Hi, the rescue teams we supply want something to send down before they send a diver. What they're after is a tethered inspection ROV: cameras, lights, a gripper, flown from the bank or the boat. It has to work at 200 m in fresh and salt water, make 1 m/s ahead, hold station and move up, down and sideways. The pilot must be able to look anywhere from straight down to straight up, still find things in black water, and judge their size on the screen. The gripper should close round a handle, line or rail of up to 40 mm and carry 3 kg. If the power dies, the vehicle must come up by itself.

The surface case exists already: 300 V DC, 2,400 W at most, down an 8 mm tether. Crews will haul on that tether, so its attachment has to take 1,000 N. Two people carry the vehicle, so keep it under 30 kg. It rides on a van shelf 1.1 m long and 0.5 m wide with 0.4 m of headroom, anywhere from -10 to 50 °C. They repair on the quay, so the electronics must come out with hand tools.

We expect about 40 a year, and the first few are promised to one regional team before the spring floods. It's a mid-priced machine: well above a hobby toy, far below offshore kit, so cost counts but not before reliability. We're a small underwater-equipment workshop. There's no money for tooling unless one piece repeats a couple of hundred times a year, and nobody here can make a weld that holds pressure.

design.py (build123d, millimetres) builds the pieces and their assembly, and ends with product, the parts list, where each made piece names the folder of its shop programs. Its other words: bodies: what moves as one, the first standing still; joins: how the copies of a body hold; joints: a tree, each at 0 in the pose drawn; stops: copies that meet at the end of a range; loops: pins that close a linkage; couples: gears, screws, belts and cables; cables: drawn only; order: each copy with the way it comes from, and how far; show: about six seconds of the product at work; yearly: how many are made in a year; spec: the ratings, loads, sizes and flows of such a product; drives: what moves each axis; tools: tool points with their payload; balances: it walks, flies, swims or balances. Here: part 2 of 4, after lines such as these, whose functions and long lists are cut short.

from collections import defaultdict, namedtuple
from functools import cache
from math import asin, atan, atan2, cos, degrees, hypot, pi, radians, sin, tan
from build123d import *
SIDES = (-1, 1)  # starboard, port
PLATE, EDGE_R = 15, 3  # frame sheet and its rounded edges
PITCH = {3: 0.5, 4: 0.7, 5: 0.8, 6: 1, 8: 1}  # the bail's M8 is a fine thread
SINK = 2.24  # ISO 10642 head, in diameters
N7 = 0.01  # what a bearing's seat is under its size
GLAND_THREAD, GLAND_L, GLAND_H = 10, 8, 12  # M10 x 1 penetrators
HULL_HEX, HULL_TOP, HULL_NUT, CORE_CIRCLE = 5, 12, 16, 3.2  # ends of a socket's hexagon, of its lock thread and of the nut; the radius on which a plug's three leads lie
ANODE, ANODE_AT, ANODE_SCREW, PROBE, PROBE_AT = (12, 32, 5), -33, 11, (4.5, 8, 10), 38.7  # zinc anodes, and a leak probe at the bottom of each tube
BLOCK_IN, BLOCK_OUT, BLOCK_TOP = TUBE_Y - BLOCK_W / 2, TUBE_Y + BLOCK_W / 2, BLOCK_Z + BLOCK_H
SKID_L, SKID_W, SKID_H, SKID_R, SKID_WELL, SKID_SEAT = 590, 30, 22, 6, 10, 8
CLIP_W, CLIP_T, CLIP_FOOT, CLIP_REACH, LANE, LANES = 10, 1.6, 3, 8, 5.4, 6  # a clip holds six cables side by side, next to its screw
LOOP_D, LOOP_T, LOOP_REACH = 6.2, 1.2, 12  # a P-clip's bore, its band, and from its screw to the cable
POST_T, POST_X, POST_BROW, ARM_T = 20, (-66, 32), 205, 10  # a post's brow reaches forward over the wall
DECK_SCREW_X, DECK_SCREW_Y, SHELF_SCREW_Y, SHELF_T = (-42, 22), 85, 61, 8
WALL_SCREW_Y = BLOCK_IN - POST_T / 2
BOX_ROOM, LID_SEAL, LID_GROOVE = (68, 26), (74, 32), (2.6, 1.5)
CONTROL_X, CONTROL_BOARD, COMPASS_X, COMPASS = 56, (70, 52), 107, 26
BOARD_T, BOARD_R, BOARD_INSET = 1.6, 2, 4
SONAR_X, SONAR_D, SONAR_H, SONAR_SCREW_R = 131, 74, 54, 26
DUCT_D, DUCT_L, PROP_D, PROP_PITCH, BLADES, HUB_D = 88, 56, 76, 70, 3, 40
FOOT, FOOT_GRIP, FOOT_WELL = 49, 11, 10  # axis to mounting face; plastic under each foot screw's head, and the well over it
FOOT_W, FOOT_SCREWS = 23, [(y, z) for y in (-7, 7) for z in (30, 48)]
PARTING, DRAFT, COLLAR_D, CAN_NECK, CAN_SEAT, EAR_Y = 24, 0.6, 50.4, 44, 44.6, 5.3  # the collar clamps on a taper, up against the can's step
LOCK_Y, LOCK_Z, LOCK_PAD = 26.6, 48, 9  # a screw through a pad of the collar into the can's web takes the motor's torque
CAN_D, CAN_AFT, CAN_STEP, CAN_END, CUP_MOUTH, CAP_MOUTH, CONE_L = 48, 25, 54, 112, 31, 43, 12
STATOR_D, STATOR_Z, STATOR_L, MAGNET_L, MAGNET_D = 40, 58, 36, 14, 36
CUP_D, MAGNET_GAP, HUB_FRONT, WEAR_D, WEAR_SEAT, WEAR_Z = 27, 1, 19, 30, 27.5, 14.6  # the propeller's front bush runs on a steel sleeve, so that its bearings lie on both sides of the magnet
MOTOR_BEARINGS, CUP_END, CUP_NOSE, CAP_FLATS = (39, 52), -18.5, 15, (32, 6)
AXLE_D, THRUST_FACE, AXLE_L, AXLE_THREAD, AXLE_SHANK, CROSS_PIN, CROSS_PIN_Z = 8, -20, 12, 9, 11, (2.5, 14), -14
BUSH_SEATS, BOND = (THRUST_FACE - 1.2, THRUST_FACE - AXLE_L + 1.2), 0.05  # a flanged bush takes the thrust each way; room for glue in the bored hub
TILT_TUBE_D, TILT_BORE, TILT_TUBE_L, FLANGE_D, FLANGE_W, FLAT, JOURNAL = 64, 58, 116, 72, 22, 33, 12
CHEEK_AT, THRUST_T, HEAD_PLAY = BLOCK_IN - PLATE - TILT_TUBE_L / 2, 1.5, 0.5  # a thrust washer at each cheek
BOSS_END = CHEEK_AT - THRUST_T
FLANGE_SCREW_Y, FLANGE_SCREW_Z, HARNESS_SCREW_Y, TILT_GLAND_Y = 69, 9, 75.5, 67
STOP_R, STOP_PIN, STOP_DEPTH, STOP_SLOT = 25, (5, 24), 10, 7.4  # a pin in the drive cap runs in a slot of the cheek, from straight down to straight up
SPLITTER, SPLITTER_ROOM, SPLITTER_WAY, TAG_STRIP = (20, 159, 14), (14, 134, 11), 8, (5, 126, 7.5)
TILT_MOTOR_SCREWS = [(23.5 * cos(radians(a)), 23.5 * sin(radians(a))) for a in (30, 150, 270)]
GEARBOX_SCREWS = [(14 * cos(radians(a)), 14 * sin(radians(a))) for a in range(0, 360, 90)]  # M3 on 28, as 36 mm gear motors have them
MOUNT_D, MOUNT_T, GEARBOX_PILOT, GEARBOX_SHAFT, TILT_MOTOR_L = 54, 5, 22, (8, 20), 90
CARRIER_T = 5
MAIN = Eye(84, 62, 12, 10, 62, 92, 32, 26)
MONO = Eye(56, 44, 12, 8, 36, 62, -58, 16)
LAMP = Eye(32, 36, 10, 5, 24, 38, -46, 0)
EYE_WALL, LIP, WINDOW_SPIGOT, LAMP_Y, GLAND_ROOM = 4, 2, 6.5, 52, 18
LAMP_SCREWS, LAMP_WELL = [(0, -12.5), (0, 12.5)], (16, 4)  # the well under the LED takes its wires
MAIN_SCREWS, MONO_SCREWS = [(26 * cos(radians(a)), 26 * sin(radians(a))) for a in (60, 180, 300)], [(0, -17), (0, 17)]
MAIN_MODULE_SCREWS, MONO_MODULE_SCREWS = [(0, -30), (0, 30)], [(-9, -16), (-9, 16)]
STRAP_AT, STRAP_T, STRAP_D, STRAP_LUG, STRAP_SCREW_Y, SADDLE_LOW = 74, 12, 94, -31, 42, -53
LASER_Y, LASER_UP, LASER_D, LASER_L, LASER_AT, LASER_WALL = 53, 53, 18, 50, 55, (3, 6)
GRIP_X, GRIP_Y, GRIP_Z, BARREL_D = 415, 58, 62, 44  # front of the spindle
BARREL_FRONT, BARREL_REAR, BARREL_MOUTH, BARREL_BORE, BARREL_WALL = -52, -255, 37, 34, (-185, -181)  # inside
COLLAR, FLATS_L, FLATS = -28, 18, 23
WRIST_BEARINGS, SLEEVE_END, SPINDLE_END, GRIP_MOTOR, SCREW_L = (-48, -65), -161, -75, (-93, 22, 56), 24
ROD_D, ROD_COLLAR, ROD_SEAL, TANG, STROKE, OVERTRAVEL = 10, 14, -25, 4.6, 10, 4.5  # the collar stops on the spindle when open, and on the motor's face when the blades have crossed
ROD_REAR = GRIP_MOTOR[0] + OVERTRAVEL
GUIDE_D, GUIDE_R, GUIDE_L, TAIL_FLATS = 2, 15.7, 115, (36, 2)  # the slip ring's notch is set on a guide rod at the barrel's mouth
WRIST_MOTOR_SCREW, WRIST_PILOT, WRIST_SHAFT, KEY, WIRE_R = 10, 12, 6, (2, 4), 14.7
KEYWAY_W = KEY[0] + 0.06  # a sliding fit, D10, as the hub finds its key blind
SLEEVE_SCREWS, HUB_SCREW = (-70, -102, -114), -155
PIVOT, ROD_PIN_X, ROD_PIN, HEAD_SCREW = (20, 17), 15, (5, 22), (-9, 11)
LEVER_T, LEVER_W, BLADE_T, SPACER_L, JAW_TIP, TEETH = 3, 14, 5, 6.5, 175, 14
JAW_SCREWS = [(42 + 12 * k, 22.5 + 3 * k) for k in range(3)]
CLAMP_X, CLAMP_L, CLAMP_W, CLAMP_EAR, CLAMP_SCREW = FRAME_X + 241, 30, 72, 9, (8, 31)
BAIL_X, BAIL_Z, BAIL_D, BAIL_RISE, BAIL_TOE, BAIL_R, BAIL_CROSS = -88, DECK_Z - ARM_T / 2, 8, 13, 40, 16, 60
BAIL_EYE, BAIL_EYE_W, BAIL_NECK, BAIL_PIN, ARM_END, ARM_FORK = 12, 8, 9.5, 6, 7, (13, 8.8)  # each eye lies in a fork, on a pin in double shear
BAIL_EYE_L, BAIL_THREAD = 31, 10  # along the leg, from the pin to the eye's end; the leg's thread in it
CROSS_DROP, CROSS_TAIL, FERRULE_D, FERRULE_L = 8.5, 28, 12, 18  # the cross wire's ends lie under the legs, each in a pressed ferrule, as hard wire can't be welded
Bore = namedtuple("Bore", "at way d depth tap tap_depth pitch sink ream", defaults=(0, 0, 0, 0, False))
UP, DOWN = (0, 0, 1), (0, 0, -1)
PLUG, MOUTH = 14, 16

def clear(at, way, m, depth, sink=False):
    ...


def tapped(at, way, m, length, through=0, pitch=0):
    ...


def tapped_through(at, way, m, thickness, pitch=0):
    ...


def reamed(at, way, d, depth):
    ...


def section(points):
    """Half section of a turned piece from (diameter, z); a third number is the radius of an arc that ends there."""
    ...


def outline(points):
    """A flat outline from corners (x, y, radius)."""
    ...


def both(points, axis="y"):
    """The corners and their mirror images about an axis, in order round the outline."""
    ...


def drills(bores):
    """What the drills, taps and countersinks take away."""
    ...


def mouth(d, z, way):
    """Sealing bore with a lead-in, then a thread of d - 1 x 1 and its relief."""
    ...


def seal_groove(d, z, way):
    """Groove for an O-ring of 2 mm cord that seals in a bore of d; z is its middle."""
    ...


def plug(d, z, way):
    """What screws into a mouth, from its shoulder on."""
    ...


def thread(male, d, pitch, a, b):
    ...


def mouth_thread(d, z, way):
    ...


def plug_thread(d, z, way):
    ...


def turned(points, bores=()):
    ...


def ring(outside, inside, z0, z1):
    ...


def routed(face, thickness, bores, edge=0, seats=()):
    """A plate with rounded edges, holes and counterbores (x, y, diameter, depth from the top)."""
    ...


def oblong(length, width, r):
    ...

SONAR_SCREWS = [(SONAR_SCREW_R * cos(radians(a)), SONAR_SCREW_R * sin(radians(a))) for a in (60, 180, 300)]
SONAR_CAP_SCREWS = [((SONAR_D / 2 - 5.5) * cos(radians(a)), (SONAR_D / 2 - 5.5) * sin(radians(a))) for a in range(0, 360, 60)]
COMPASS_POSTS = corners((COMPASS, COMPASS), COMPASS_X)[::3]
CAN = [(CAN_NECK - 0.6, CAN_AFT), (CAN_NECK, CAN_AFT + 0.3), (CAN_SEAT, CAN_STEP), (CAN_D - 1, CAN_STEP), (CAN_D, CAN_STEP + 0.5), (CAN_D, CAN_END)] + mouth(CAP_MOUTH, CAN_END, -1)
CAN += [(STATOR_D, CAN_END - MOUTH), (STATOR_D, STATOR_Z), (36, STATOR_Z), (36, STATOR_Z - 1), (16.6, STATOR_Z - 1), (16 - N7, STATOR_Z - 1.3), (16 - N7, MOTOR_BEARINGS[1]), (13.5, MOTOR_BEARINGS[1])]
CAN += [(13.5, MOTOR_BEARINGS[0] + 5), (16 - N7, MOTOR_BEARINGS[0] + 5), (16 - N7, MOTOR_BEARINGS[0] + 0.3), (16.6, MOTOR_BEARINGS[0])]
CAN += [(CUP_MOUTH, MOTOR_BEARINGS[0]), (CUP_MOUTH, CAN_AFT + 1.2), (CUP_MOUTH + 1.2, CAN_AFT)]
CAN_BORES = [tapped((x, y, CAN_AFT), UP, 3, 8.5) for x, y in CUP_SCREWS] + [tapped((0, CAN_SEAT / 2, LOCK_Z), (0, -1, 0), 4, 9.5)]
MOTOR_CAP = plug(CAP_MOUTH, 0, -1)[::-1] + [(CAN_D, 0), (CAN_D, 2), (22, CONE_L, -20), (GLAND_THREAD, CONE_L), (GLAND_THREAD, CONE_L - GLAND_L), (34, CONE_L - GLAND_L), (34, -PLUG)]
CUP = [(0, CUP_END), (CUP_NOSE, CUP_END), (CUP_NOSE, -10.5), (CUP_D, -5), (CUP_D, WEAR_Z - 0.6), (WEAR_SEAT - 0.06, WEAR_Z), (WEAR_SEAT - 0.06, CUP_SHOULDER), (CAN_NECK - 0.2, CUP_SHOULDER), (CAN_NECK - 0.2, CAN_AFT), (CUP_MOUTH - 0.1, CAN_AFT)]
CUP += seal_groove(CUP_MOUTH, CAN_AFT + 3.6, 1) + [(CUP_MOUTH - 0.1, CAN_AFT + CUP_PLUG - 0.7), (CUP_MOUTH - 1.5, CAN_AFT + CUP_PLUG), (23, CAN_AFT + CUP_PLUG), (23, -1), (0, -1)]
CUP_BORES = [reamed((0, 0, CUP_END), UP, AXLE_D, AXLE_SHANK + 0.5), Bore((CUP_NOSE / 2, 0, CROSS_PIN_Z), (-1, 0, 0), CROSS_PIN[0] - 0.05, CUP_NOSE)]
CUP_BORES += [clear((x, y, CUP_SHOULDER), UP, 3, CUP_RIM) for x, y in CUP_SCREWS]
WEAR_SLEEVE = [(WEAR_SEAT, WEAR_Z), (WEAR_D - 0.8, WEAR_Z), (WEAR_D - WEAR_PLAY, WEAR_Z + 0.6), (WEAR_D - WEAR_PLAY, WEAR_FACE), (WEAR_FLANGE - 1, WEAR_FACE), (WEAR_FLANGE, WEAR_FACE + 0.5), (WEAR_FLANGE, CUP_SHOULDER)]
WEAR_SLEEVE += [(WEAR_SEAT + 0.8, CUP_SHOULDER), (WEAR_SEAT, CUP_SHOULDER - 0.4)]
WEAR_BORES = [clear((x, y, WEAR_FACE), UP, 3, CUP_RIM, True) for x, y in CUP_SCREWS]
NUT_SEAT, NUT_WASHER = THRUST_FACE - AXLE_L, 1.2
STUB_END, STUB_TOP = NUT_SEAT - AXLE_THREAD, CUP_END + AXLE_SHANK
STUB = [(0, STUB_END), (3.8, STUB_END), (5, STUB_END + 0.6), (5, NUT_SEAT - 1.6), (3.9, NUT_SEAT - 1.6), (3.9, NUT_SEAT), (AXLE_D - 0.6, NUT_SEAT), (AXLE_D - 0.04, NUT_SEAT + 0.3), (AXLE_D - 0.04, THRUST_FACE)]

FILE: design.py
STUB += [(CUP_NOSE, THRUST_FACE), (CUP_NOSE, CUP_END), (AXLE_D + 0.06, CUP_END), (AXLE_D + 0.06, STUB_TOP - 1), (AXLE_D - 0.6, STUB_TOP), (0, STUB_TOP)]
STUB_BORES = [Bore((AXLE_D / 2, 0, CROSS_PIN_Z), (-1, 0, 0), CROSS_PIN[0] + 0.1, AXLE_D)]
STUB_THREADS = [thread(True, 5, PITCH[5], STUB_END, NUT_SEAT - 1.6)]
HUB_ROOM = [(10, BUSH_SEATS[1]), (10, BUSH_SEATS[0]), (17, BUSH_SEATS[0]), (17, -11.5), (CUP_D + 2 * MAGNET_GAP, -6), (CUP_D + 2 * MAGNET_GAP, 0), (MAGNET_D, 0), (MAGNET_D, HUB_FRONT - 0.5), (MAGNET_D + 1, HUB_FRONT)]
HUB_SHELL = [(20, BUSH_SEATS[1]), (HUB_D, -6, -40), (HUB_D, HUB_FRONT)]
SHAFT_END = STATOR_Z + STATOR_L - 2
SHAFT = [(0, 0), (13.2, 0), (13.95, 0.4), (13.95, MAGNET_L), (16, MAGNET_L), (16, MAGNET_L + 2), (10.4, MAGNET_L + 5), (10.4, MOTOR_BEARINGS[0]), (8, MOTOR_BEARINGS[0])]
SHAFT += [(8, STATOR_Z - 1), (7.95, STATOR_Z - 0.5), (7.95, SHAFT_END - 0.5), (7, SHAFT_END), (0, SHAFT_END)]
COLLAR_SCREW = (-30.5, 42)
DUCT_BORES = [clear((COLLAR_SCREW[0], EAR_Y + 1, COLLAR_SCREW[1]), (0, -1, 0), 3, 2 * EAR_Y + 2), clear((0, LOCK_Y + 1, LOCK_Z), (0, -1, 0), 4, 8)]


def make_motor_can():
    return turned(CAN, CAN_BORES)


def make_motor_cap():
    return flatted(MOTOR_CAP, CAP_FLATS[0], CONE_L - CAP_FLATS[1], CONE_L + 1, [])


def make_separating_cup():
    return turned(CUP, CUP_BORES)


def make_motor_shaft():
    return turned(SHAFT)


def make_wear_sleeve():
    """Screwed to the can, it stays fast however far depth and cold shrink the cup."""
    return turned(WEAR_SLEEVE, WEAR_BORES)


def make_propeller_axle():
    """Its collar takes the forward thrust; a cross pin locks it in the cup's nose."""
    return turned(STUB, STUB_BORES)


def duct_coring():
    """Pocket and screw holes of the foot, which a slide forms."""
    low, high = FOOT_SCREWS[0][1], FOOT_SCREWS[1][1]
    with BuildPart(mode=Mode.PRIVATE) as coring:
        with BuildSketch(Plane.YZ.offset(FOOT)), Locations((0, (low + high) / 2)):
            RectangleRounded(FOOT_W - 5, high - low - 9, 1.5)
            RectangleRounded(5.4, high - low + 6, 1.5)
        extrude(amount=18 - FOOT, taper=DRAFT)
        with BuildSketch(Plane.YZ.offset(FOOT)), Locations(*FOOT_SCREWS):
            Circle(3.5 / 2)
        extrude(amount=18 - FOOT, taper=DRAFT)
        Cylinder(COLLAR_D / 2, 2 * CAN_STEP, mode=Mode.SUBTRACT)
    return coring.part


def duct_moulding():
    """The mould parts at the foot of the collar."""
    lip, throat, rise, root = DUCT_L / 2, PROP_D + 3, CAN_STEP - PARTING, CAN_NECK / 2 + 2
    with BuildPart() as strut:
        with BuildSketch(Plane.XZ):
            Polygon((root, PARTING), (throat / 2 + 1.5, 13), (throat / 2 + 2.5, 13), (throat / 2 + 2.5, lip - 1), (root, 46), align=None)
        extrude(amount=2, both=True)
        with BuildSketch(Plane.YZ):
            Polygon((1.6, PARTING), (1.2, CAN_STEP), (-1.2, CAN_STEP), (-1.6, PARTING), (-1.2, 0), (1.2, 0), align=None)
        extrude(amount=FOOT, mode=Mode.INTERSECT)
    with BuildPart() as duct:
        revolve(section([(throat + 2, -lip), (throat + 7, -lip), (DUCT_D, PARTING), (DUCT_D - 4, lip, -5), (throat, PARTING, -4.5)]), Axis.Z)
        with BuildSketch(Plane.XY.offset(PARTING)):
            Circle(COLLAR_D / 2 + 0.3)
            with Locations((COLLAR_SCREW[0] + 3, 0)):
                Rectangle(14, 2 * EAR_Y + 0.4)
            Rectangle(LOCK_PAD, LOCK_Y + (LOCK_Z - PARTING) * tan(radians(DRAFT)), align=(Align.CENTER, Align.MIN))
        extrude(amount=rise, taper=DRAFT)
        with BuildSketch(Plane.YZ.offset(FOOT)), Locations((0, PARTING + rise / 2)):
            Trapezoid(FOOT_W, rise, 90 - DRAFT)
        extrude(amount=18 - FOOT)
        with PolarLocations(0, 2, 120, 240):
            add(strut.part)
        revolve(section([(0, PARTING), (CAN_NECK + 0.08, PARTING), (CAN_SEAT + 0.1, CAN_STEP), (0, CAN_STEP)]), Axis.Z, mode=Mode.SUBTRACT)
        with BuildSketch(Plane.XY.offset(PARTING)), Locations((COLLAR_SCREW[0] + 2.5, 0)):
            Rectangle(16, 2.4)
        extrude(amount=rise, taper=-DRAFT, mode=Mode.SUBTRACT)
        add(duct_coring(), mode=Mode.SUBTRACT)
    return duct.part


def make_duct():
    with BuildPart() as duct:
        add(duct_moulding())
        add(drills(DUCT_BORES), mode=Mode.SUBTRACT)
    return duct.part


@cache
def make_right_propeller():
    tail = BUSH_SEATS[1]
    with BuildPart() as blade:
        for r, chord in ((HUB_D / 2 - 3, 24), (25, 33), (32, 38), (PROP_D / 2 + 1, 26)):
            with BuildSketch(Plane.YZ.offset(r)):
                with Locations((0, 1)):
                    SlotOverall(chord, 2.4, rotation=degrees(atan(PROP_PITCH / (2 * pi * r))))
        loft()
        Cylinder(PROP_D / 2, DUCT_L, mode=Mode.INTERSECT)
    with BuildPart() as propeller:
        revolve(section([(0, tail), *HUB_SHELL, (0, HUB_FRONT)]), Axis.Z)
        with PolarLocations(0, BLADES):
            add(blade.part)
        revolve(section([(0, tail), *HUB_ROOM, (0, HUB_FRONT)]), Axis.Z, mode=Mode.SUBTRACT)
    return propeller.part


def make_left_propeller():
    with BuildPart() as propeller:
        add(mirror(make_right_propeller(), Plane.XZ, mode=Mode.PRIVATE))
    return propeller.part


# ---------------------------------------------------------------- camera head (its turned pieces have x forward or up)
TILT_TUBE_END = [(TILT_BORE - 1, TILT_TUBE_L / 2 - 12), (TILT_BORE, TILT_TUBE_L / 2 - 11), (TILT_BORE, TILT_TUBE_L / 2 - 1.2), (TILT_BORE + 1.2, TILT_TUBE_L / 2), (TILT_TUBE_D, TILT_TUBE_L / 2)]
TILT_TUBE = TILT_TUBE_END + [(d, -z) for d, z in TILT_TUBE_END[::-1]]
TILT_SPIGOT, TILT_SEAL, AXLE_SEAL, AXLE_END, IDLER_ROOM = 10, -5, 15, CHEEK_AT + PLATE - 1, 15
TILT_CAP = [(TILT_BORE - 1.3, -TILT_SPIGOT), (TILT_BORE - 0.1, 1 - TILT_SPIGOT)] + seal_groove(TILT_BORE, TILT_SEAL, 1)
TILT_CAP += [(TILT_BORE - 0.1, 0), (FLANGE_D - 1, 0), (FLANGE_D, 0.5), (FLANGE_D, FLANGE_W - 1.5), (FLANGE_D - 3, FLANGE_W), (26, FLANGE_W)]
DRIVE_CAP = TILT_CAP + [(26, BOSS_END), (JOURNAL + 1, BOSS_END), (JOURNAL + 0.05, BOSS_END - 0.5), (JOURNAL + 0.05, 9), (JOURNAL + 1.2, 8), (18, 8), (18, 7), (21 - N7, 7), (21 - N7, 1), (22, 0), (38, 0), (38, -TILT_SPIGOT)]
IDLER_CAP = TILT_CAP + [(26, BOSS_END - HEAD_PLAY), (JOURNAL - 0.08, BOSS_END - HEAD_PLAY), (JOURNAL - 0.08, AXLE_END - 1), (JOURNAL - 2, AXLE_END), (0, AXLE_END), (0, IDLER_ROOM), (40, IDLER_ROOM), (40, -TILT_SPIGOT)]
TILT_CAP_BORES = [tapped((FLAT, s * FLANGE_SCREW_Z, FLANGE_SCREW_Y - TILT_TUBE_L / 2), (-1, 0, 0), 4, 8.5) for s in SIDES]
TILT_CAP_BORES += [tapped((-FLAT, 0, HARNESS_SCREW_Y - TILT_TUBE_L / 2), (1, 0, 0), 3, 7)]
DRIVE_CAP_BORES = TILT_CAP_BORES + [tapped((x, y, -TILT_SPIGOT), UP, 3, 8) for x, y in TILT_MOTOR_SCREWS] + [reamed((0, -STOP_R, FLANGE_W), DOWN, STOP_PIN[0] - 0.02, STOP_DEPTH + 0.5)]
IDLER_CAP_BORES = TILT_CAP_BORES + [tapped((0, FLAT, TILT_GLAND_Y - TILT_TUBE_L / 2), (0, -1, 0), GLAND_THREAD, 14, 14, 1)]
GEARBOX_FACE, AXLE_PIN, AXLE_HUB, AXLE_SCREW = -TILT_SPIGOT - MOUNT_T, CHEEK_AT + PLATE / 2, (18, -12), -5
AXLE_SEAT = JOURNAL - 0.03  # the axle and its load stand still, so the inner ring slides on, with retaining compound; only the outer ring is pressed
AXLE = [(GEARBOX_SHAFT[0], AXLE_HUB[1]), (AXLE_HUB[0] - 1, AXLE_HUB[1]), (AXLE_HUB[0], AXLE_HUB[1] + 0.5), (AXLE_HUB[0], 0), (14.4, 0), (14.4, 2), (AXLE_SEAT, 2), (AXLE_SEAT, 7.5), (JOURNAL - 0.05, 8), (JOURNAL - 0.05, AXLE_SEAL - 1.1), (9.7, AXLE_SEAL - 1.1), (9.7, AXLE_SEAL + 1.1), (JOURNAL - 0.05, AXLE_SEAL + 1.1)]
AXLE += [(JOURNAL - 0.05, AXLE_END - 1), (JOURNAL - 2, AXLE_END), (0, AXLE_END), (0, 8.9), (GEARBOX_SHAFT[0], 6.5)]
AXLE_BORES = [tapped((AXLE_HUB[0] / 2, 0, AXLE_SCREW), (-1, 0, 0), 5, 7, 8.5), tapped_through((JOURNAL / 2, 0, AXLE_PIN), (-1, 0, 0), 5, JOURNAL)]
MOUNT_BORES = [clear((x, y, MOUNT_T), DOWN, 3, MOUNT_T, True) for x, y in GEARBOX_SCREWS] + [clear((x, y, MOUNT_T), DOWN, 3, MOUNT_T) for x, y in TILT_MOTOR_SCREWS]


def make_tilt_tube():
    return turned(TILT_TUBE)


def flatted(points, across, z0, z1, bores, angle=0, count=2):
    """A turned piece with flats from z0 to z1; a third lies between the first two."""
    with BuildPart() as piece:
        revolve(section(points), Axis.Z)
        with Locations((0, 0, (z0 + z1) / 2)), PolarLocations(across / 2 + 10, count, angle, 180, endpoint=True):
            Box(20, 80, z1 - z0, mode=Mode.SUBTRACT)
        if bores:
            add(drills(bores), mode=Mode.SUBTRACT)
    return piece.part


def make_drive_cap():
    return flatted(DRIVE_CAP, 2 * FLAT, -1, FLANGE_W + 1, DRIVE_CAP_BORES)


def make_idler_cap():
    return flatted(IDLER_CAP, 2 * FLAT, -1, FLANGE_W + 1, IDLER_CAP_BORES, count=3)


def make_tilt_axle():
    return turned(AXLE, AXLE_BORES)


def mount_face():
    with BuildSketch() as face:
        Circle(MOUNT_D / 2)
        Circle(GEARBOX_PILOT / 2 + 0.15, mode=Mode.SUBTRACT)
    return face.sketch


def make_motor_mount():
    return routed(mount_face(), MOUNT_T, MOUNT_BORES)


SPLITTER_LEADS = [(1, 0, 4), (1, -45, 3), (1, 45, 3), (-1, 0, 4), (-1, -LAMP_Y, 4), (-1, LAMP_Y, 4), (-1, 60, 3)]  # up or down, to port, and the lead's size; the resin bonds each in its hole
SPLITTER_BORES = [clear((0, s * HARNESS_SCREW_Y, SPLITTER[2]), DOWN, 3, SPLITTER[2]) for s in SIDES]
SPLITTER_BORES += [Bore((s * SPLITTER[0] / 2, y, SPLITTER_WAY), (-s, 0, 0), d + 0.2, 4) for s, y, d in SPLITTER_LEADS]


def splitter_room():
    return oblong(*SPLITTER_ROOM[:2], 4)


def make_harness_splitter():  # a trough in which the harness meets the head's leads on a terminal strip, and is potted
    with BuildPart() as trough:
        extrude(oblong(*SPLITTER[:2], 3), SPLITTER[2])
        extrude(Pos(0, 0, SPLITTER[2]) * splitter_room(), -SPLITTER_ROOM[2], mode=Mode.SUBTRACT)
        add(drills(SPLITTER_BORES), mode=Mode.SUBTRACT)
    return trough.part


EYE_SCREWS = [(-y, eye.up + x) for eye, holes in ((MAIN, MAIN_SCREWS), (MONO, MONO_SCREWS)) for x, y in holes]
CARRIER_BORES = [clear((y, up, 0), UP, 4, CARRIER_T, True) for y, up in EYE_SCREWS]
CARRIER_BORES += [clear((i * FLANGE_SCREW_Y, j * FLANGE_SCREW_Z, 0), UP, 4, CARRIER_T) for i in SIDES for j in SIDES]
HEAD_LAMP_SCREWS = [(s * LAMP_Y + y, LAMP.up + x) for s in SIDES for x, y in LAMP_SCREWS]
CARRIER_BORES += [clear((y, up, 0), UP, 3, CARRIER_T) for y, up in HEAD_LAMP_SCREWS]


def carrier_face():
    with BuildSketch() as face:
        add(outline(both([(22, -80, 14), (30, -62, 6), (66, -62, 12), (77, -18, 8), (77, 18, 6), (42, 22, 8), (34, 56, 30), (14, 73, 14)])))
        with Locations(*[(0, eye.up + eye.gland) for eye in (MAIN, MONO)], *[(s * LAMP_Y, LAMP.up) for s in SIDES]):
            Circle(GLAND_ROOM / 2, mode=Mode.SUBTRACT)
    return face.sketch


def make_camera_carrier():
    return routed(carrier_face(), CARRIER_T, CARRIER_BORES)


def cup_profile(eye):
    d, end, bore, ledge = eye.d, eye.length, eye.d - 2 * EYE_WALL, eye.floor + LAMP_WELL[1]
    floor = [(bore, ledge), (LAMP_WELL[0], ledge), (LAMP_WELL[0], eye.floor)] if eye is LAMP else [(bore, eye.floor)]
    return [(0, eye.floor), (0, 0), (d - 2, 0), (d, 1), (d, end - 11), (d - 1.6, end - 11), (d - 1.6, end - 9), (d, end - 9), (d, end - 0.7), (d - 1.4, end), (bore + 1, end), (bore, end - 1)] + floor


def cup_threads(eye):
    return [thread(True, eye.d, 1, eye.length, eye.length - 9)]


def cup_bores(eye):
    bores = [tapped_through((eye.gland, 0, 0), UP, GLAND_THREAD, eye.floor, 1)]
    if eye is LAMP:
        return bores + [tapped((x, y, 0), UP, 3, 6.5) for x, y in LAMP_SCREWS]
    rear, inside = (MAIN_SCREWS, MAIN_MODULE_SCREWS) if eye is MAIN else (MONO_SCREWS, MONO_MODULE_SCREWS)
    return bores + [tapped((x, y, 0), UP, 4, 8.1) for x, y in rear] + [tapped((x, y, eye.floor), DOWN, 3, 6.5) for x, y in inside]


def window_profile(eye):
    bore = eye.d - 2 * EYE_WALL
    return [(0, -WINDOW_SPIGOT), (bore - 1.1, -WINDOW_SPIGOT), (bore - 0.1, 0.5 - WINDOW_SPIGOT)] + seal_groove(bore, -3.2, 1) + [(bore - 0.1, 0), (eye.d - 2, 0), (eye.d - 2, eye.glass), (0, eye.glass)]


def bezel_profile(eye):
    d, top = eye.d, eye.glass + LIP
    inside = [(eye.aperture + 1, top), (eye.aperture, top - 0.5), (eye.aperture, eye.glass), (d - 1.6, eye.glass), (d - 1.6, 1), (d + 0.3, 1), (d + 0.3, -1), (d, -1), (d, -7.5), (d + 1, -8)]
    return [(eye.bezel - 1, -8), (eye.bezel, -7.5), (eye.bezel, top - 1.5), (eye.bezel - 3, top)] + inside


def bezel_threads(eye):
    return [thread(False, eye.d, 1, -7.5, -1)]


def make_main_housing():
    return turned(cup_profile(MAIN), cup_bores(MAIN))


def make_mono_housing():
    return turned(cup_profile(MONO), cup_bores(MONO))


def make_lamp_housing():
    return turned(cup_profile(LAMP), cup_bores(LAMP))


def make_main_window():
    return turned(window_profile(MAIN))


def make_mono_window():
    return turned(window_profile(MONO))


def make_lamp_window():
    return turned(window_profile(LAMP))


def make_main_bezel():
    return turned(bezel_profile(MAIN))


def make_mono_bezel():
    return turned(bezel_profile(MONO))


def make_lamp_bezel():
    return turned(bezel_profile(LAMP))


STRAP_BORES = [tapped((s * STRAP_SCREW_Y, STRAP_LUG, STRAP_T / 2), (0, 1, 0), 4, 9.5) for s in SIDES] + [reamed((s * LASER_Y, LASER_UP, STRAP_T), DOWN, LASER_D, STRAP_T) for s in SIDES]
LASER_SCREW_Y = LASER_Y + LASER_D / 2 + LASER_WALL[1]
STRAP_BORES += [tapped_through((s * LASER_SCREW_Y, LASER_UP, STRAP_T / 2), (-s, 0, 0), 3, LASER_WALL[1] + 1) for s in SIDES]
SADDLE_BORES = [clear((s * STRAP_SCREW_Y, SADDLE_LOW, STRAP_T / 2), (0, 1, 0), 4, STRAP_LUG - SADDLE_LOW) for s in SIDES]


def strap_face():
    with BuildSketch() as face:
        Circle(STRAP_D / 2)
        with Locations((0, STRAP_LUG / 2)):
            Rectangle(STRAP_D, -STRAP_LUG)
        for s in SIDES:
            with Locations((s * LASER_Y / 2, LASER_UP / 2)):
                Rectangle(hypot(LASER_Y, LASER_UP), 7, rotation=degrees(atan2(LASER_UP, s * LASER_Y)))
            with Locations((s * (LASER_Y + (LASER_WALL[1] - LASER_WALL[0]) / 2), LASER_UP)):
                Circle((LASER_D + sum(LASER_WALL)) / 2)
        fillet([v for v in face.vertices() if v.Y > 10], 3.5)
        with Locations((0, STRAP_LUG - 20)):
            Rectangle(2 * STRAP_D, 40, mode=Mode.SUBTRACT)
        Circle(MAIN.d / 2, mode=Mode.SUBTRACT)
        with Locations((0, STRAP_LUG)):
            Rectangle(64, 20, mode=Mode.SUBTRACT)
    return face.sketch


def make_laser_strap():
    return routed(strap_face(), STRAP_T, STRAP_BORES)


def saddle_face():
    with BuildSketch() as face:
        add(outline(both([(STRAP_D / 2, SADDLE_LOW, 1), (STRAP_D / 2, STRAP_LUG - 2, 2)])))
        Circle(MAIN.d / 2, mode=Mode.SUBTRACT)
    return face.sketch


def make_camera_saddle():
    return routed(saddle_face(), STRAP_T, SADDLE_BORES)


# ---------------------------------------------------------------- gripper (z forward from the spindle's face, y up)
BARREL = [(BARREL_D - 1, BARREL_REAR), (BARREL_D, BARREL_REAR + 0.5), (BARREL_D, BARREL_FRONT - 0.5), (BARREL_D - 1, BARREL_FRONT)] + mouth(BARREL_MOUTH, BARREL_FRONT, -1)
BARREL += [(BARREL_BORE, BARREL_FRONT - MOUTH), (BARREL_BORE, BARREL_WALL[1]), (WRIST_PILOT, BARREL_WALL[1]), (WRIST_PILOT, BARREL_WALL[0]), (BARREL_BORE, BARREL_WALL[0]), (BARREL_BORE, BARREL_REAR + MOUTH)] + mouth(BARREL_MOUTH, BARREL_REAR, 1)[::-1]
BARREL_THREADS = [mouth_thread(BARREL_MOUTH, BARREL_FRONT, -1), mouth_thread(BARREL_MOUTH, BARREL_REAR, 1)]
BARREL_BORES = [clear((s * WRIST_MOTOR_SCREW, 0, BARREL_WALL[1]), DOWN, 3, 4, True) for s in SIDES] + [Bore((0, WIRE_R, BARREL_WALL[0]), UP, 3.2, 4), Bore((0, -GUIDE_R, BARREL_WALL[0]), UP, GUIDE_D + 0.05, 4)]  # for the wires, and for the guide rod
TAIL_L = 8

TAIL_CAP = plug(BARREL_MOUTH, 0, -1)[::-1] + [(BARREL_D - 1, 0), (BARREL_D, 0.5), (BARREL_D, TAIL_L - 2), (BARREL_D - 4, TAIL_L), (GLAND_THREAD, TAIL_L), (GLAND_THREAD, 0), (29, 0), (29, -PLUG)]
TAIL_CAP_THREADS = [plug_thread(BARREL_MOUTH, 0, -1), thread(False, GLAND_THREAD, 1, TAIL_L, 0)]
WRIST_FACE, WRIST_SEAT, WRIST_SEAL, WRIST_RINGS = COLLAR - 0.5, 37, 20, COLLAR - 5  # the water's thrust on the running seal is 630 N at 200 m: a fifth of the 6003's static rating
BUSH_FLOOR = WRIST_BEARINGS[0] + 10
WRIST_CAP = plug(BARREL_MOUTH, BARREL_FRONT, -1)[::-1] + [(BARREL_D - 1, BARREL_FRONT), (BARREL_D, BARREL_FRONT + 0.5), (BARREL_D, WRIST_FACE - 1), (BARREL_D - 2, WRIST_FACE)]
WRIST_CAP += [(WRIST_SEAT + 1.2, WRIST_FACE), (WRIST_SEAT, WRIST_FACE - 1.2), (WRIST_SEAT, BUSH_FLOOR), (35.6, BUSH_FLOOR), (35 - N7, BUSH_FLOOR - 0.3), (35 - N7, WRIST_BEARINGS[0]), (30, WRIST_BEARINGS[0]), (30, WRIST_BEARINGS[0] - 1), (23, WRIST_BEARINGS[0] - 1)]
WRIST_CAP += [(23, WRIST_BEARINGS[1] + 5), (26 - N7, WRIST_BEARINGS[1] + 5), (26 - N7, BARREL_FRONT - PLUG + 0.5), (27, BARREL_FRONT - PLUG)]
SEAL_BUSH = [(30, BUSH_FLOOR), (WRIST_SEAT - 1.1, BUSH_FLOOR), (WRIST_SEAT - 0.1, BUSH_FLOOR + 0.5)] + seal_groove(WRIST_SEAT, WRIST_RINGS, 1)
SEAL_BUSH += [(WRIST_SEAT - 0.1, WRIST_FACE), (WRIST_SEAL + 1.2, WRIST_FACE), (WRIST_SEAL, WRIST_FACE - 1.2), (WRIST_SEAL, BUSH_FLOOR + 1), (30, BUSH_FLOOR + 1)]
WRIST_CAP_THREADS = [plug_thread(BARREL_MOUTH, BARREL_FRONT, -1)]
SPINDLE = [(ROD_D + 1, SPINDLE_END), (14.6, SPINDLE_END), (16, SPINDLE_END + 0.7), (16, WRIST_BEARINGS[1] - 2), (14.4, WRIST_BEARINGS[1] - 2), (14.4, WRIST_BEARINGS[1] + 0.2), (16.4, WRIST_BEARINGS[1] + 0.2), (17, WRIST_BEARINGS[1] + 0.5)]
SPINDLE += [(17, BUSH_FLOOR), (WRIST_SEAL - 0.6, BUSH_FLOOR), (WRIST_SEAL - 0.1, BUSH_FLOOR + 0.5)] + seal_groove(WRIST_SEAL, WRIST_RINGS, 1)
SPINDLE += [(WRIST_SEAL - 0.1, COLLAR), (BARREL_D - 3, COLLAR), (BARREL_D - 2, COLLAR + 0.5), (BARREL_D - 2, -1), (BARREL_D - 4, 0), (ROD_D + 1, 0), (ROD_D, -0.5), (ROD_D, SPINDLE_END + 1)]
SPINDLE_THREADS = [thread(True, 16, 1, SPINDLE_END, WRIST_BEARINGS[1] - 2)]
SPINDLE_BORES = [tapped_through((s * HEAD_SCREW[1], FLATS / 2, HEAD_SCREW[0]), (0, -1, 0), 4, FLATS) for s in SIDES]
SLEEVE_D, BEARING_GAP = 28, WRIST_BEARINGS[0] - WRIST_BEARINGS[1] - 5
BEARING_SPACER = [(17.1, 0), (19.6, 0), (19.6, BEARING_GAP), (17.1, BEARING_GAP)]
SLEEVE = [(GRIP_MOTOR[1] + 1, SLEEVE_END), (SLEEVE_D - 1, SLEEVE_END), (SLEEVE_D, SLEEVE_END + 0.5), (SLEEVE_D, WRIST_BEARINGS[1] - 2), (19.6, WRIST_BEARINGS[1] - 2), (19.6, WRIST_BEARINGS[1])]
SLEEVE += [(16, WRIST_BEARINGS[1]), (16, GRIP_MOTOR[0]), (GRIP_MOTOR[1], GRIP_MOTOR[0]), (GRIP_MOTOR[1], SLEEVE_END + 0.5)]
SLEEVE_THREADS = [thread(False, 16, 1, WRIST_BEARINGS[1], GRIP_MOTOR[0])]
SLEEVE_BORES = [tapped((SLEEVE_D / 2, 0, z), (-1, 0, 0), 3, 8 if z > GRIP_MOTOR[0] else 5, 9 if z > GRIP_MOTOR[0] else 6) for z in SLEEVE_SCREWS]
SLEEVE_BORES += [clear((0, s * SLEEVE_D / 2, HUB_SCREW), (0, -s, 0), 3, 5, True) for s in SIDES]
HUB_END, HUB_TOP, HUB_WIRE = SLEEVE_END - 18, GRIP_MOTOR[0] - GRIP_MOTOR[2], 8.3  # the hub's spigot backs the grip motor
HUB_MOUTH = 2 * KEY[1] + 0.4  # leads the key's point in
HUB = [(HUB_MOUTH, HUB_END), (11, HUB_END), (11.95, HUB_END + 0.5), (11.95, SLEEVE_END), (GRIP_MOTOR[1] - 0.05, SLEEVE_END), (GRIP_MOTOR[1] - 0.05, HUB_TOP - 0.5), (GRIP_MOTOR[1] - 1, HUB_TOP), (WRIST_SHAFT, HUB_TOP), (WRIST_SHAFT, HUB_END + (HUB_MOUTH - WRIST_SHAFT) / 2)]
HUB_BORES = [Bore((-HUB_WIRE, 0, HUB_TOP), DOWN, 3, HUB_TOP - SLEEVE_END)] + [tapped((0, s * GRIP_MOTOR[1] / 2, HUB_SCREW), (0, -s, 0), 3, 6, 9) for s in SIDES]
ROD_TIP = ROD_PIN_X + 6
ROD = [(0, ROD_REAR), (ROD_COLLAR - 1, ROD_REAR), (ROD_COLLAR, ROD_REAR + 0.5), (ROD_COLLAR, SPINDLE_END - STROKE), (ROD_D - 0.08, SPINDLE_END - STROKE)]
ROD += [(ROD_D - 0.08, ROD_SEAL - 1.1), (7.6, ROD_SEAL - 1.1), (7.6, ROD_SEAL + 1.1), (ROD_D - 0.08, ROD_SEAL + 1.1), (ROD_D - 0.08, ROD_TIP - 1), (ROD_D - 2, ROD_TIP), (0, ROD_TIP)]
ROD_BORES = [tapped((0, 0, ROD_REAR), UP, 6, SCREW_L + 2), reamed((0, TANG / 2, ROD_PIN_X), (0, -1, 0), ROD_PIN[0] - 0.02, TANG)]


def make_barrel():
    return turned(BARREL, BARREL_BORES)


def make_tail_cap():
    return flatted(TAIL_CAP, TAIL_FLATS[0], TAIL_FLATS[1], TAIL_L + 1, [])


def make_guide_rod():
    return turned([(0, 0), (GUIDE_D, 0), (GUIDE_D, GUIDE_L), (0, GUIDE_L)])


def make_wrist_cap():
    return turned(WRIST_CAP)


def make_seal_bush():
    return turned(SEAL_BUSH)


def make_bearing_spacer():
    return turned(BEARING_SPACER)


def make_spindle():
    return flatted(SPINDLE, FLATS, -FLATS_L, 1, SPINDLE_BORES, 90)


def make_motor_sleeve():
    return turned(SLEEVE, SLEEVE_BORES)


def make_wrist_hub():
    with BuildPart() as hub:
        revolve(section(HUB), Axis.Z)
        with BuildSketch(Plane.XY.offset(HUB_END)):
            Rectangle(KEY[1], KEYWAY_W, align=(Align.MIN, Align.CENTER))  # DIN 6885 keyway
        extrude(amount=HUB_TOP - HUB_END, mode=Mode.SUBTRACT)
        add(drills(HUB_BORES), mode=Mode.SUBTRACT)
    return hub.part


def make_push_rod():
    return flatted(ROD, TANG, -2, ROD_TIP + 1, ROD_BORES, 90)


HEAD_BORES = [clear((HEAD_SCREW[0], s * HEAD_SCREW[1], LEVER_T), DOWN, 4, LEVER_T) for s in SIDES] + [reamed((PIVOT[0], s * PIVOT[1], LEVER_T), DOWN, 5, LEVER_T) for s in SIDES]
LEVER_BORES = [clear((x, y, LEVER_T), DOWN, 4, LEVER_T) for x, y in JAW_SCREWS] + [reamed((*PIVOT, LEVER_T), DOWN, 5, LEVER_T)]
BLADE_BORES = [clear((x, y, BLADE_T), DOWN, 4, BLADE_T) for x, y in JAW_SCREWS]
FORK = atan2(-PIVOT[1], ROD_PIN_X - PIVOT[0])  # from the pivot through the rod's pin


def head_face():
    return outline(both([(PIVOT[0] + 8, PIVOT[1] + 10, 7), (6, PIVOT[1] + 10, 8), (-4, 18, 8), (0.3 - FLATS_L, 18, 2)], "x"))


def make_head_plate():
    return routed(head_face(), LEVER_T, HEAD_BORES)


def lever_face():
    fork = Pos(*PIVOT) * Rot(0, 0, degrees(FORK))
    with BuildSketch() as face:
        add(SlotCenterPoint(tuple((a + b) / 2 for a, b in zip(PIVOT, JAW_SCREWS[-1])), PIVOT, LEVER_W, mode=Mode.PRIVATE))
        add(fork * Pos(11, 0) * oblong(22, LEVER_W - 0.4, 2))
        with Locations(fork * Pos(24, 0)):
            SlotOverall(20, ROD_PIN[0] + 0.3, mode=Mode.SUBTRACT)
    return face.sketch


def make_jaw_lever():
    return routed(lever_face(), LEVER_T, LEVER_BORES)


def blade_face():
    bite = Edge.make_three_point_arc((74, 22), (122, 26), (JAW_TIP - 16, 0))
    teeth = [bite @ (k / (2 * TEETH)) + (bite % (k / (2 * TEETH))).rotate(Axis.Z, -90) * 2.5 * (k % 2) for k in range(2 * TEETH + 1)]
    with BuildSketch() as face:
        with BuildLine():
            Polyline((74, 38), (34, 28), (35, 13), *[(p.X, p.Y) for p in teeth], (JAW_TIP - 12, -4), (JAW_TIP, -4))
            ThreePointArc((JAW_TIP, -4), (134, 38), (74, 38))
        make_face()
    return face.sketch


def make_jaw_blade():
    return routed(blade_face(), BLADE_T, BLADE_BORES)


PIVOT_SPACER_L = (SPACER_L + BLADE_T) / 2
SPACER, PIVOT_SPACER = ([(5.1, 0), (9, 0), (9, length), (5.1, length)] for length in (SPACER_L, PIVOT_SPACER_L))
PIN_GRIP = FLATS + 2 * LEVER_T + 0.2
PIVOT_PIN = [(0, -PIN_GRIP - 2.2), (4.2, -PIN_GRIP - 2.2), (4.95, -PIN_GRIP - 1.8), (4.95, -PIN_GRIP - 0.8), (4, -PIN_GRIP - 0.8), (4, -PIN_GRIP), (4.95, -PIN_GRIP), (4.95, 0), (9, 0), (9, 1.5), (8, 2), (0, 2)]


def make_jaw_spacer():
    return turned(SPACER)


def make_pivot_spacer():
    return turned(PIVOT_SPACER)


def make_pivot_pin():
    return turned(PIVOT_PIN)


CLAMP_FOOT = SKID_H + PLATE - GRIP_Z
CLAMP_HOLES = [(j * CLAMP_SCREW[1], CLAMP_L / 2 + i * CLAMP_SCREW[0]) for i in SIDES for j in SIDES]
CLAMP_BASE_BORES = [tapped_through((x, -1, z), (0, -1, 0), 4, -1 - CLAMP_FOOT) for x, z in CLAMP_HOLES]
CLAMP_CAP_BORES = [clear((x, CLAMP_EAR, z), (0, -1, 0), 4, CLAMP_EAR) for x, z in CLAMP_HOLES]


def clamp_base_face():
    with BuildSketch() as face:
        add(outline(both([(CLAMP_W / 2, CLAMP_FOOT, 1), (CLAMP_W / 2, -1, 1)])))
        Circle(BARREL_D / 2, mode=Mode.SUBTRACT)
    return face.sketch


def clamp_cap_face():
    with BuildSketch() as face:
        add(outline(both([(CLAMP_W / 2, 1, 1), (CLAMP_W / 2, CLAMP_EAR, 1)])))
        Circle(BARREL_D / 2 + 4)
        fillet([v for v in face.vertices() if abs(v.Y - CLAMP_EAR) < 0.1 and abs(v.X) < CLAMP_SCREW[1]], 4.5)
        with Locations((0, -19)):
            Rectangle(2 * CLAMP_W, 40, mode=Mode.SUBTRACT)
        Circle(BARREL_D / 2, mode=Mode.SUBTRACT)
    return face.sketch


def make_clamp_base():
    return routed(clamp_base_face(), CLAMP_L, CLAMP_BASE_BORES)


def make_clamp_cap():
    return routed(clamp_cap_face(), CLAMP_L, CLAMP_CAP_BORES)


# ---------------------------------------------------------------- tether bail (x runs aft from its pivots)
ARM_FACE = BLOCK_IN - POST_T
BAIL_Y = WALL_SCREW_Y
BAIL_APEX = BAIL_Y / tan(radians(BAIL_TOE))
BAIL_TIP = BAIL_APEX - BAIL_R / sin(radians(BAIL_TOE)) + BAIL_R
LEG_END, CROSS_AT = BAIL_EYE_L - BAIL_THREAD, BAIL_CROSS / cos(radians(BAIL_TOE))  # along a leg from its pin
ARM_X = (BAIL_X - ARM_END, POST_X[1])
ARM_BORES = [clear((x, DECK_SCREW_Y - WALL_SCREW_Y, ARM_T / 2), DOWN, 5, ARM_T) for x in DECK_SCREW_X] + [reamed((BAIL_X, -POST_T / 2, 0), (0, 1, 0), BAIL_PIN, POST_T)]
BAIL_HEEL = BAIL_EYE / 2 + 1
CLEVIS_GRIP = POST_T + 0.2


def along_leg(reach, out=0):
    """In the port eye: a point on the line of its leg, or outboard of it."""
    toe = radians(BAIL_TOE)
    return reach * cos(toe) + out * sin(toe), out * cos(toe) - reach * sin(toe)


def on_leg(side, reach, z=0):
    x, y = along_leg(reach)
    return x, side * (BAIL_Y + y), z


BAIL_EYE_BORES = [Bore((0, BAIL_EYE_W / 2, BAIL_EYE / 2), (0, -1, 0), BAIL_PIN + 0.5, BAIL_EYE_W)]  # loose, as an eye is set on its leg by whole turns
BAIL_EYE_BORES += [tapped((*along_leg(BAIL_EYE_L), BAIL_EYE / 2), (*along_leg(-1), 0), BAIL_D, BAIL_THREAD + 1.5)]
BAIL_THREADS = [thread(True, BAIL_D, PITCH[BAIL_D], on_leg(s, LEG_END), on_leg(s, BAIL_EYE_L + 0.5)) for s in SIDES]
BAIL_EYE_THREADS = [thread(False, BAIL_D, PITCH[BAIL_D], *[(*along_leg(reach), BAIL_EYE / 2) for reach in (BAIL_EYE_L, LEG_END - 1.5)])]


def arm_fork():
    with BuildSketch(mode=Mode.PRIVATE) as slot, Locations((BAIL_X - ARM_FORK[0] / 2, 0)):
        SlotOverall(3 * ARM_FORK[0], ARM_FORK[1])
    return slot.sketch


def make_bail_arm():  # between post and deck, it takes the tether's pull off the plastic
    with BuildPart() as arm:
        with Locations((sum(ARM_X) / 2, 0)):
            Box(ARM_X[1] - ARM_X[0], POST_T, ARM_T)
        extrude(arm_fork(), ARM_T, both=True, mode=Mode.SUBTRACT)
        add(drills(ARM_BORES), mode=Mode.SUBTRACT)
    return arm.part


def bail_eye_face():
    """A tongue for the fork, cranked to a socket for the leg."""
    tongue, half, toe = BAIL_EYE_W / 2, BAIL_EYE / 2, radians(BAIL_TOE)
    crook = along_leg((BAIL_NECK + half * sin(toe)) / cos(toe), -half)
    rim = [(-BAIL_HEEL, tongue), (-BAIL_HEEL, -tongue), (BAIL_NECK, -tongue), crook, along_leg(BAIL_EYE_L, -half), along_leg(BAIL_EYE_L, half), (BAIL_NECK + 2, tongue)]
    return outline([(*p, r) for p, r in zip(rim, (1, 1, 0.5, 1, 1, 1, 8))])


def make_bail_eye():  # the fork keeps it from unscrewing
    return routed(bail_eye_face(), BAIL_EYE, BAIL_EYE_BORES)


def bent_wire(*points):
    with BuildPart() as wire:
        with BuildLine() as path:
            FilletPolyline(*points, radius=BAIL_R)
        with BuildSketch(Plane(path.line @ 0, z_dir=path.line % 0)):
            Circle(BAIL_D / 2)
        sweep()
    return wire.part


def make_bail():
    """Hard-drawn wire, which no weld softens. Its legs point at the pins, so a straight pull only stretches them.
    The rated pull bends it by 219 MPa from the side, and by 397 from ahead, where it lies on the edge of the box's lid."""
    return bent_wire(on_leg(-1, LEG_END), (BAIL_APEX, 0, 0), on_leg(1, LEG_END))


def make_cross_wire():
    return bent_wire(on_leg(-1, CROSS_AT - CROSS_TAIL), on_leg(-1, CROSS_AT), on_leg(1, CROSS_AT), on_leg(1, CROSS_AT - CROSS_TAIL))


# ---------------------------------------------------------------- bought parts
def screw(name):
    kind, size = name.split()
    d, length = map(float, size.lstrip("M").split("x"))
    head = {"ISO4762": [(d, 0), (1.5 * d + 1, 0), (1.5 * d + 1, 0.9 * d), (1.35 * d + 0.9, d)], "ISO7380": [(d, 0), (1.9 * d, 0), (1.9 * d, 0.08 * d), (0.8 * d, 0.55 * d, -d)],
            "ISO10642": [(d, -0.62 * d), (SINK * d, 0)], "ISO4026": [(d, 0)], "TAPPING": [(d, 0), (1.9 * d, 0), (1.9 * d, 0.45 * d), (1.24 * d, 0.83 * d, -0.6 * d)]}[kind]
    top, tip = head[-1][1], (0.2 * d, 0.8 * d) if kind == "TAPPING" else (0.78 * d, 0.12 * d)
    with BuildPart() as part:
        revolve(section([(0, -length), (tip[0], -length), (d, tip[1] - length)] + head + [(0, top)]), Axis.Z)
        with BuildSketch(Plane.XY.offset(top)):
            RegularPolygon({"ISO4762": 0.4, "ISO4026": 0.25}.get(kind, 0.3) * d, 6, major_radius=False)
        extrude(amount=-0.4 * d, mode=Mode.SUBTRACT)
    return part.part


def nut(d, flats, height):
    with BuildPart() as part:
        with BuildSketch():
            RegularPolygon(flats / 2, 6, major_radius=False)
        extrude(amount=0.8 * d)
        Cylinder(flats / 2 - 0.3, height, align=(Align.CENTER, Align.CENTER, Align.MIN))
        Cylinder(d / 2, 2 * height, mode=Mode.SUBTRACT)
    return part.part


def clevis_pin():
    d, grip = BAIL_PIN - 0.04, CLEVIS_GRIP
    return turned([(0, -grip - 2.4), (d - 1, -grip - 2.4), (d, -grip - 1.9), (d, -grip - 0.8), (4, -grip - 0.8), (4, -grip), (d, -grip), (d, 0), (10, 0), (10, 1.5), (9, 2), (0, 2)])


def dowel(d, length):
    return turned([(0, 0), (0.8 * d, 0), (d, 0.1 * d), (d, length - 0.1 * d), (0.8 * d, length), (0, length)])


def o_ring(bore, cord):
    with BuildPart() as part:
        Torus((bore + cord) / 2, cord / 2)
    return part.part


def lid_o_ring():
    with BuildPart() as part:
        with BuildSketch(Plane.XY.offset(-LID_GROOVE[1])):
            SlotOverall(*(s + 2 for s in LID_SEAL))
            SlotOverall(*(s - 2 for s in LID_SEAL), mode=Mode.SUBTRACT)
        extrude(amount=2)
        fillet(part.edges().filter_by(Plane.XY), 0.95)
    return part.part


def e_clip():
    with BuildPart() as part:
        with BuildSketch():
            Circle(4.5)
            Circle(2, mode=Mode.SUBTRACT)
            Polygon((0, -1.6), (5, -2), (5, 2), (0, 1.6), align=None, mode=Mode.SUBTRACT)
        extrude(amount=0.7)
    return part.part


def race(bore, outside, width, inner):
    parting = bore + 0.32 * (outside - bore)
    return ring(parting, bore, 0, width) if inner else ring(outside, parting + 0.4, 0, width)


def penetrator(bore=7):
    with BuildPart() as part:
        revolve(section([(bore, -GLAND_L), (GLAND_THREAD, -GLAND_L), (GLAND_THREAD, 0), (17, 0), (17, 2), (12, 2), (12, 9), (10, GLAND_H), (bore, GLAND_H)]), Axis.Z)
        with BuildSketch(Plane.XY.offset(2)):
            RegularPolygon(7, 6, major_radius=False)
            Circle(bore / 2, mode=Mode.SUBTRACT)
        extrude(amount=5)
    return part.part


def test_plug():
    with BuildPart() as part:
        revolve(section([(0, -GLAND_L), (GLAND_THREAD, -GLAND_L), (GLAND_THREAD, 0), (16, 0), (16, 3), (14, 4), (0, 4)]), Axis.Z)
        with BuildSketch(Plane.XY.offset(4)):
            RegularPolygon(2.5, 6, major_radius=False)
        extrude(amount=-4, mode=Mode.SUBTRACT)
    return part.part


def hull_socket(size):
    flange = size.lock + 5
    with BuildPart() as part:
        revolve(section([(size.bore, -GLAND_L), (size.thread, -GLAND_L), (size.thread, 0), (flange, 0), (flange, 1.5), (size.lock, 1.5), (size.lock, HULL_TOP), (size.bore, HULL_TOP)]), Axis.Z)
        with BuildSketch(Plane.XY.offset(1.5)):
            RegularPolygon(size.lock / 2 + 1, 6, major_radius=False)
            Circle(size.bore / 2, mode=Mode.SUBTRACT)
        extrude(amount=HULL_HEX - 1.5)
    return part.part


def cable_plug(size):
    with BuildPart() as part:
        with BuildSketch(Plane.XY.offset(HULL_HEX + 1)):
            RegularPolygon(size.flats / 2, 6, major_radius=False)
        extrude(amount=HULL_NUT - HULL_HEX - 1)
        revolve(section([(0, HULL_NUT), (size.lock, HULL_NUT), (size.bore + 3, size.length), (0, size.length)]), Axis.Z)
        revolve(section([(0, 0), (size.lock, 0), (size.lock, HULL_TOP), (size.bore, HULL_TOP), (size.bore, size.length), (0, size.length)]), Axis.Z, mode=Mode.SUBTRACT)
    return part.part


def wet_contact():
    """Optical: its cone reflects the light back in air, wet or dry, and loses it only under water."""
    with BuildPart() as part:
        revolve(section([(0, -GLAND_L), (GLAND_THREAD, -GLAND_L), (GLAND_THREAD, 0), (16, 0), (16, 1.5), (8, 1.5), (8, 6), (0, 10)]), Axis.Z)
        with BuildSketch():
            RegularPolygon(6.5, 6, major_radius=False)
        extrude(amount=5)
    return part.part


def anode():
    return routed(oblong(*ANODE[:2], 4), ANODE[2], [clear((0, s * ANODE_SCREW, ANODE[2]), DOWN, 4, ANODE[2]) for s in SIDES])


def block(face, height):
    return routed(face, height, [])


def cable_clip():
    """It lies on z = 0, and its cables on the +y side of the screw."""
    near, far = CLIP_REACH - LANE / 2, CLIP_REACH + (LANES - 0.5) * LANE
    with BuildPart() as part:
        with BuildSketch(Plane.YZ):
            Polygon((-4.5, 0), (near, 0), (near, LANE), (far, LANE), (far, 0), (far + CLIP_T, 0), (far + CLIP_T, LANE + CLIP_T), (near - 1.3, LANE + CLIP_T), (near - 1.3, CLIP_FOOT), (-4.5, CLIP_FOOT), align=None)
        extrude(amount=CLIP_W / 2, both=True)
        add(drills([clear((0, 0, CLIP_FOOT), DOWN, 4, CLIP_FOOT)]), mode=Mode.SUBTRACT)
    return part.part


def p_clip():
    """Its tab lies on z = 0; the loop stands past the edge of that face, toward +y."""
    with BuildPart() as part:
        with BuildSketch(Plane.YZ):
            Polygon((-5, 0), (LOOP_REACH, 0), (LOOP_REACH, LOOP_T), (-5, LOOP_T), align=None)
            with Locations((LOOP_REACH, -LOOP_D / 2)):
                Circle(LOOP_D / 2 + LOOP_T)
                Circle(LOOP_D / 2, mode=Mode.SUBTRACT)
        extrude(amount=CLIP_W / 2, both=True)
        add(drills([clear((0, 0, LOOP_T), DOWN, 4, LOOP_T)]), mode=Mode.SUBTRACT)
    return part.part


def ferrule():
    """As pressed, round two wires that lie along z."""
    with BuildPart() as part:
        with BuildSketch():
            SlotCenterToCenter(CROSS_DROP, FERRULE_D)
            with GridLocations(CROSS_DROP, 0, 2, 1):
                Circle(BAIL_D / 2, mode=Mode.SUBTRACT)
        extrude(amount=FERRULE_L)
    return part.part


def cable_tie():
    """Round a motor can, and the leads that lie on its +x side."""
    with BuildPart() as part:
        with BuildSketch():
            for grow, mode in ((1.2, Mode.ADD), (0, Mode.SUBTRACT)):
                r, reach = CAN_D / 2 + grow, CAN_D / 2 + LANE + grow
                Circle(r, mode=mode)
                Polygon((r * cos(0.8), -r * sin(0.8)), (reach, -LANE), (reach, LANE), (r * cos(0.8), r * sin(0.8)), align=None, mode=mode)
            with Locations((-CAN_D / 2 - 2.6, 0)):
                Rectangle(4.2, 6)
        extrude(amount=2.4, both=True)
    return part.part


def potted(size, feet, foot_plate):
    """A potted module on a base plate 3 thick, with screw holes."""
    with BuildPart() as part:
        extrude(oblong(*foot_plate, 2), 3)
        extrude(oblong(*size[:2], 2), size[2])
        add(drills([clear((x, y, 3), DOWN, 3, 3) for x, y in feet]), mode=Mode.SUBTRACT)
    return part.part


def compass():
    with BuildPart() as part:
        extrude(oblong(COMPASS, COMPASS, 1), BOARD_T)
        with Locations((-5, 5, BOARD_T + 0.8), (5, -5, BOARD_T + 0.8)):
            Box(8, 8, 1.6)
        add(drills([clear((x - COMPASS_X, y, BOARD_T), DOWN, 3, BOARD_T) for x, y in COMPASS_POSTS]), mode=Mode.SUBTRACT)
    return part.part


def camera_module(eye, feet, body, lens):
    top = eye.length - eye.floor - WINDOW_SPIGOT - 1
    with BuildPart() as part:
        revolve(section([(0, 0), (eye.d - 12, 0), (eye.d - 12, 2.5), (0, 2.5)]), Axis.Z)
        extrude(oblong(body, body, 3), top - 8)
        revolve(section([(0, top - 8), (lens, top - 8), (lens, top), (lens - 4, top), (lens - 6, top - 2), (0, top - 1)]), Axis.Z)
        if eye is MAIN:
            with Locations((0, 0, top - 8)), PolarLocations(17, 10):
                Sphere(2.8)
        with Locations((body / 2, 0)):
            Box(eye.d, 12, 6, align=(Align.MIN, Align.CENTER, Align.CENTER), mode=Mode.SUBTRACT)  # the lead comes up beside the body
        with Locations((body / 2, 0, top - 10.5)):
            Box(12, 10, 5)  # to this keyed socket
        add(drills([clear((x, y, 2.5), DOWN, 3, 2.5) for x, y in feet]), mode=Mode.SUBTRACT)
    return part.part


def sonar():
    with BuildPart() as part:
        revolve(section([(0, -4), (12, -4), (12, 0), (SONAR_D, 0), (SONAR_D, SONAR_H - 8), (SONAR_D - 1, SONAR_H - 7.5), (SONAR_D, SONAR_H - 7), (SONAR_D, SONAR_H - 2), (SONAR_D - 4, SONAR_H, -2), (0, SONAR_H)]), Axis.Z)
        add(drills([tapped((x, y, 0), UP, 4, 10) for x, y in SONAR_SCREWS] + [tapped((x, y, SONAR_H), DOWN, 3, 7.5) for x, y in SONAR_CAP_SCREWS]), mode=Mode.SUBTRACT)
    return part.part


def tilt_motor():
    pilot, bore = GEARBOX_PILOT - 0.05, GEARBOX_SHAFT[0] + 0.1
    case = [(0, -TILT_MOTOR_L), (30, -TILT_MOTOR_L), (30, 10 - TILT_MOTOR_L), (35, 10 - TILT_MOTOR_L), (35, -40), (36, -40), (36, 0), (pilot, 0), (pilot, 2), (bore, 2), (bore, -10), (0, -10)]
    return turned(case, [tapped((x, y, 0), DOWN, 3, 6.5) for x, y in GEARBOX_SCREWS])


def tilt_motor_shaft():
    with BuildPart() as part:
        add(turned([(0, -9.9), (GEARBOX_SHAFT[0] - 0.02, -9.9), (GEARBOX_SHAFT[0] - 0.02, GEARBOX_SHAFT[1]), (0, GEARBOX_SHAFT[1])]))
        with Locations((GEARBOX_SHAFT[0] / 2, 0, GEARBOX_SHAFT[1])):
            Box(2, 8, 30, mode=Mode.SUBTRACT)
    return part.part


def wrist_motor():
    return turned([(0, -52), (24, -52), (24, -28), (26, -28), (26, 0), (WRIST_PILOT - 0.05, 0), (WRIST_PILOT - 0.05, 2.5), (6.05, 2.5), (6.05, -5), (9, -5), (9, -8), (0, -8)], [tapped((s * WRIST_MOTOR_SCREW, 0, 0), DOWN, 3, 6) for s in SIDES])


def wrist_motor_shaft():
    with BuildPart() as part:
        revolve(section([(0, -7.9), (8.8, -7.9), (8.8, -5.1), (WRIST_SHAFT - 0.02, -5.1), (WRIST_SHAFT - 0.02, 19.5), (WRIST_SHAFT - 1, 20), (0, 20)]), Axis.Z)
        with BuildSketch(Plane.YZ), Locations((0, 13)):
            SlotOverall(12, KEY[0] - 0.04, rotation=90)  # DIN 6885 A, with round ends
        extrude(amount=KEY[1] - 0.2)
    return part.part


def slip_ring_stator():
    with BuildPart() as part:
        add(ring(BARREL_BORE - 0.4, 24.1, 0, 14))
        with BuildSketch(Plane.XZ.offset(GUIDE_R - GUIDE_D / 2 - 0.2)):
            Polygon((-3, 0), (3, 0), (1.15, 4), (1.15, 14), (-1.15, 14), (-1.15, 4), align=None)
        extrude(amount=5, mode=Mode.SUBTRACT)
    return part.part
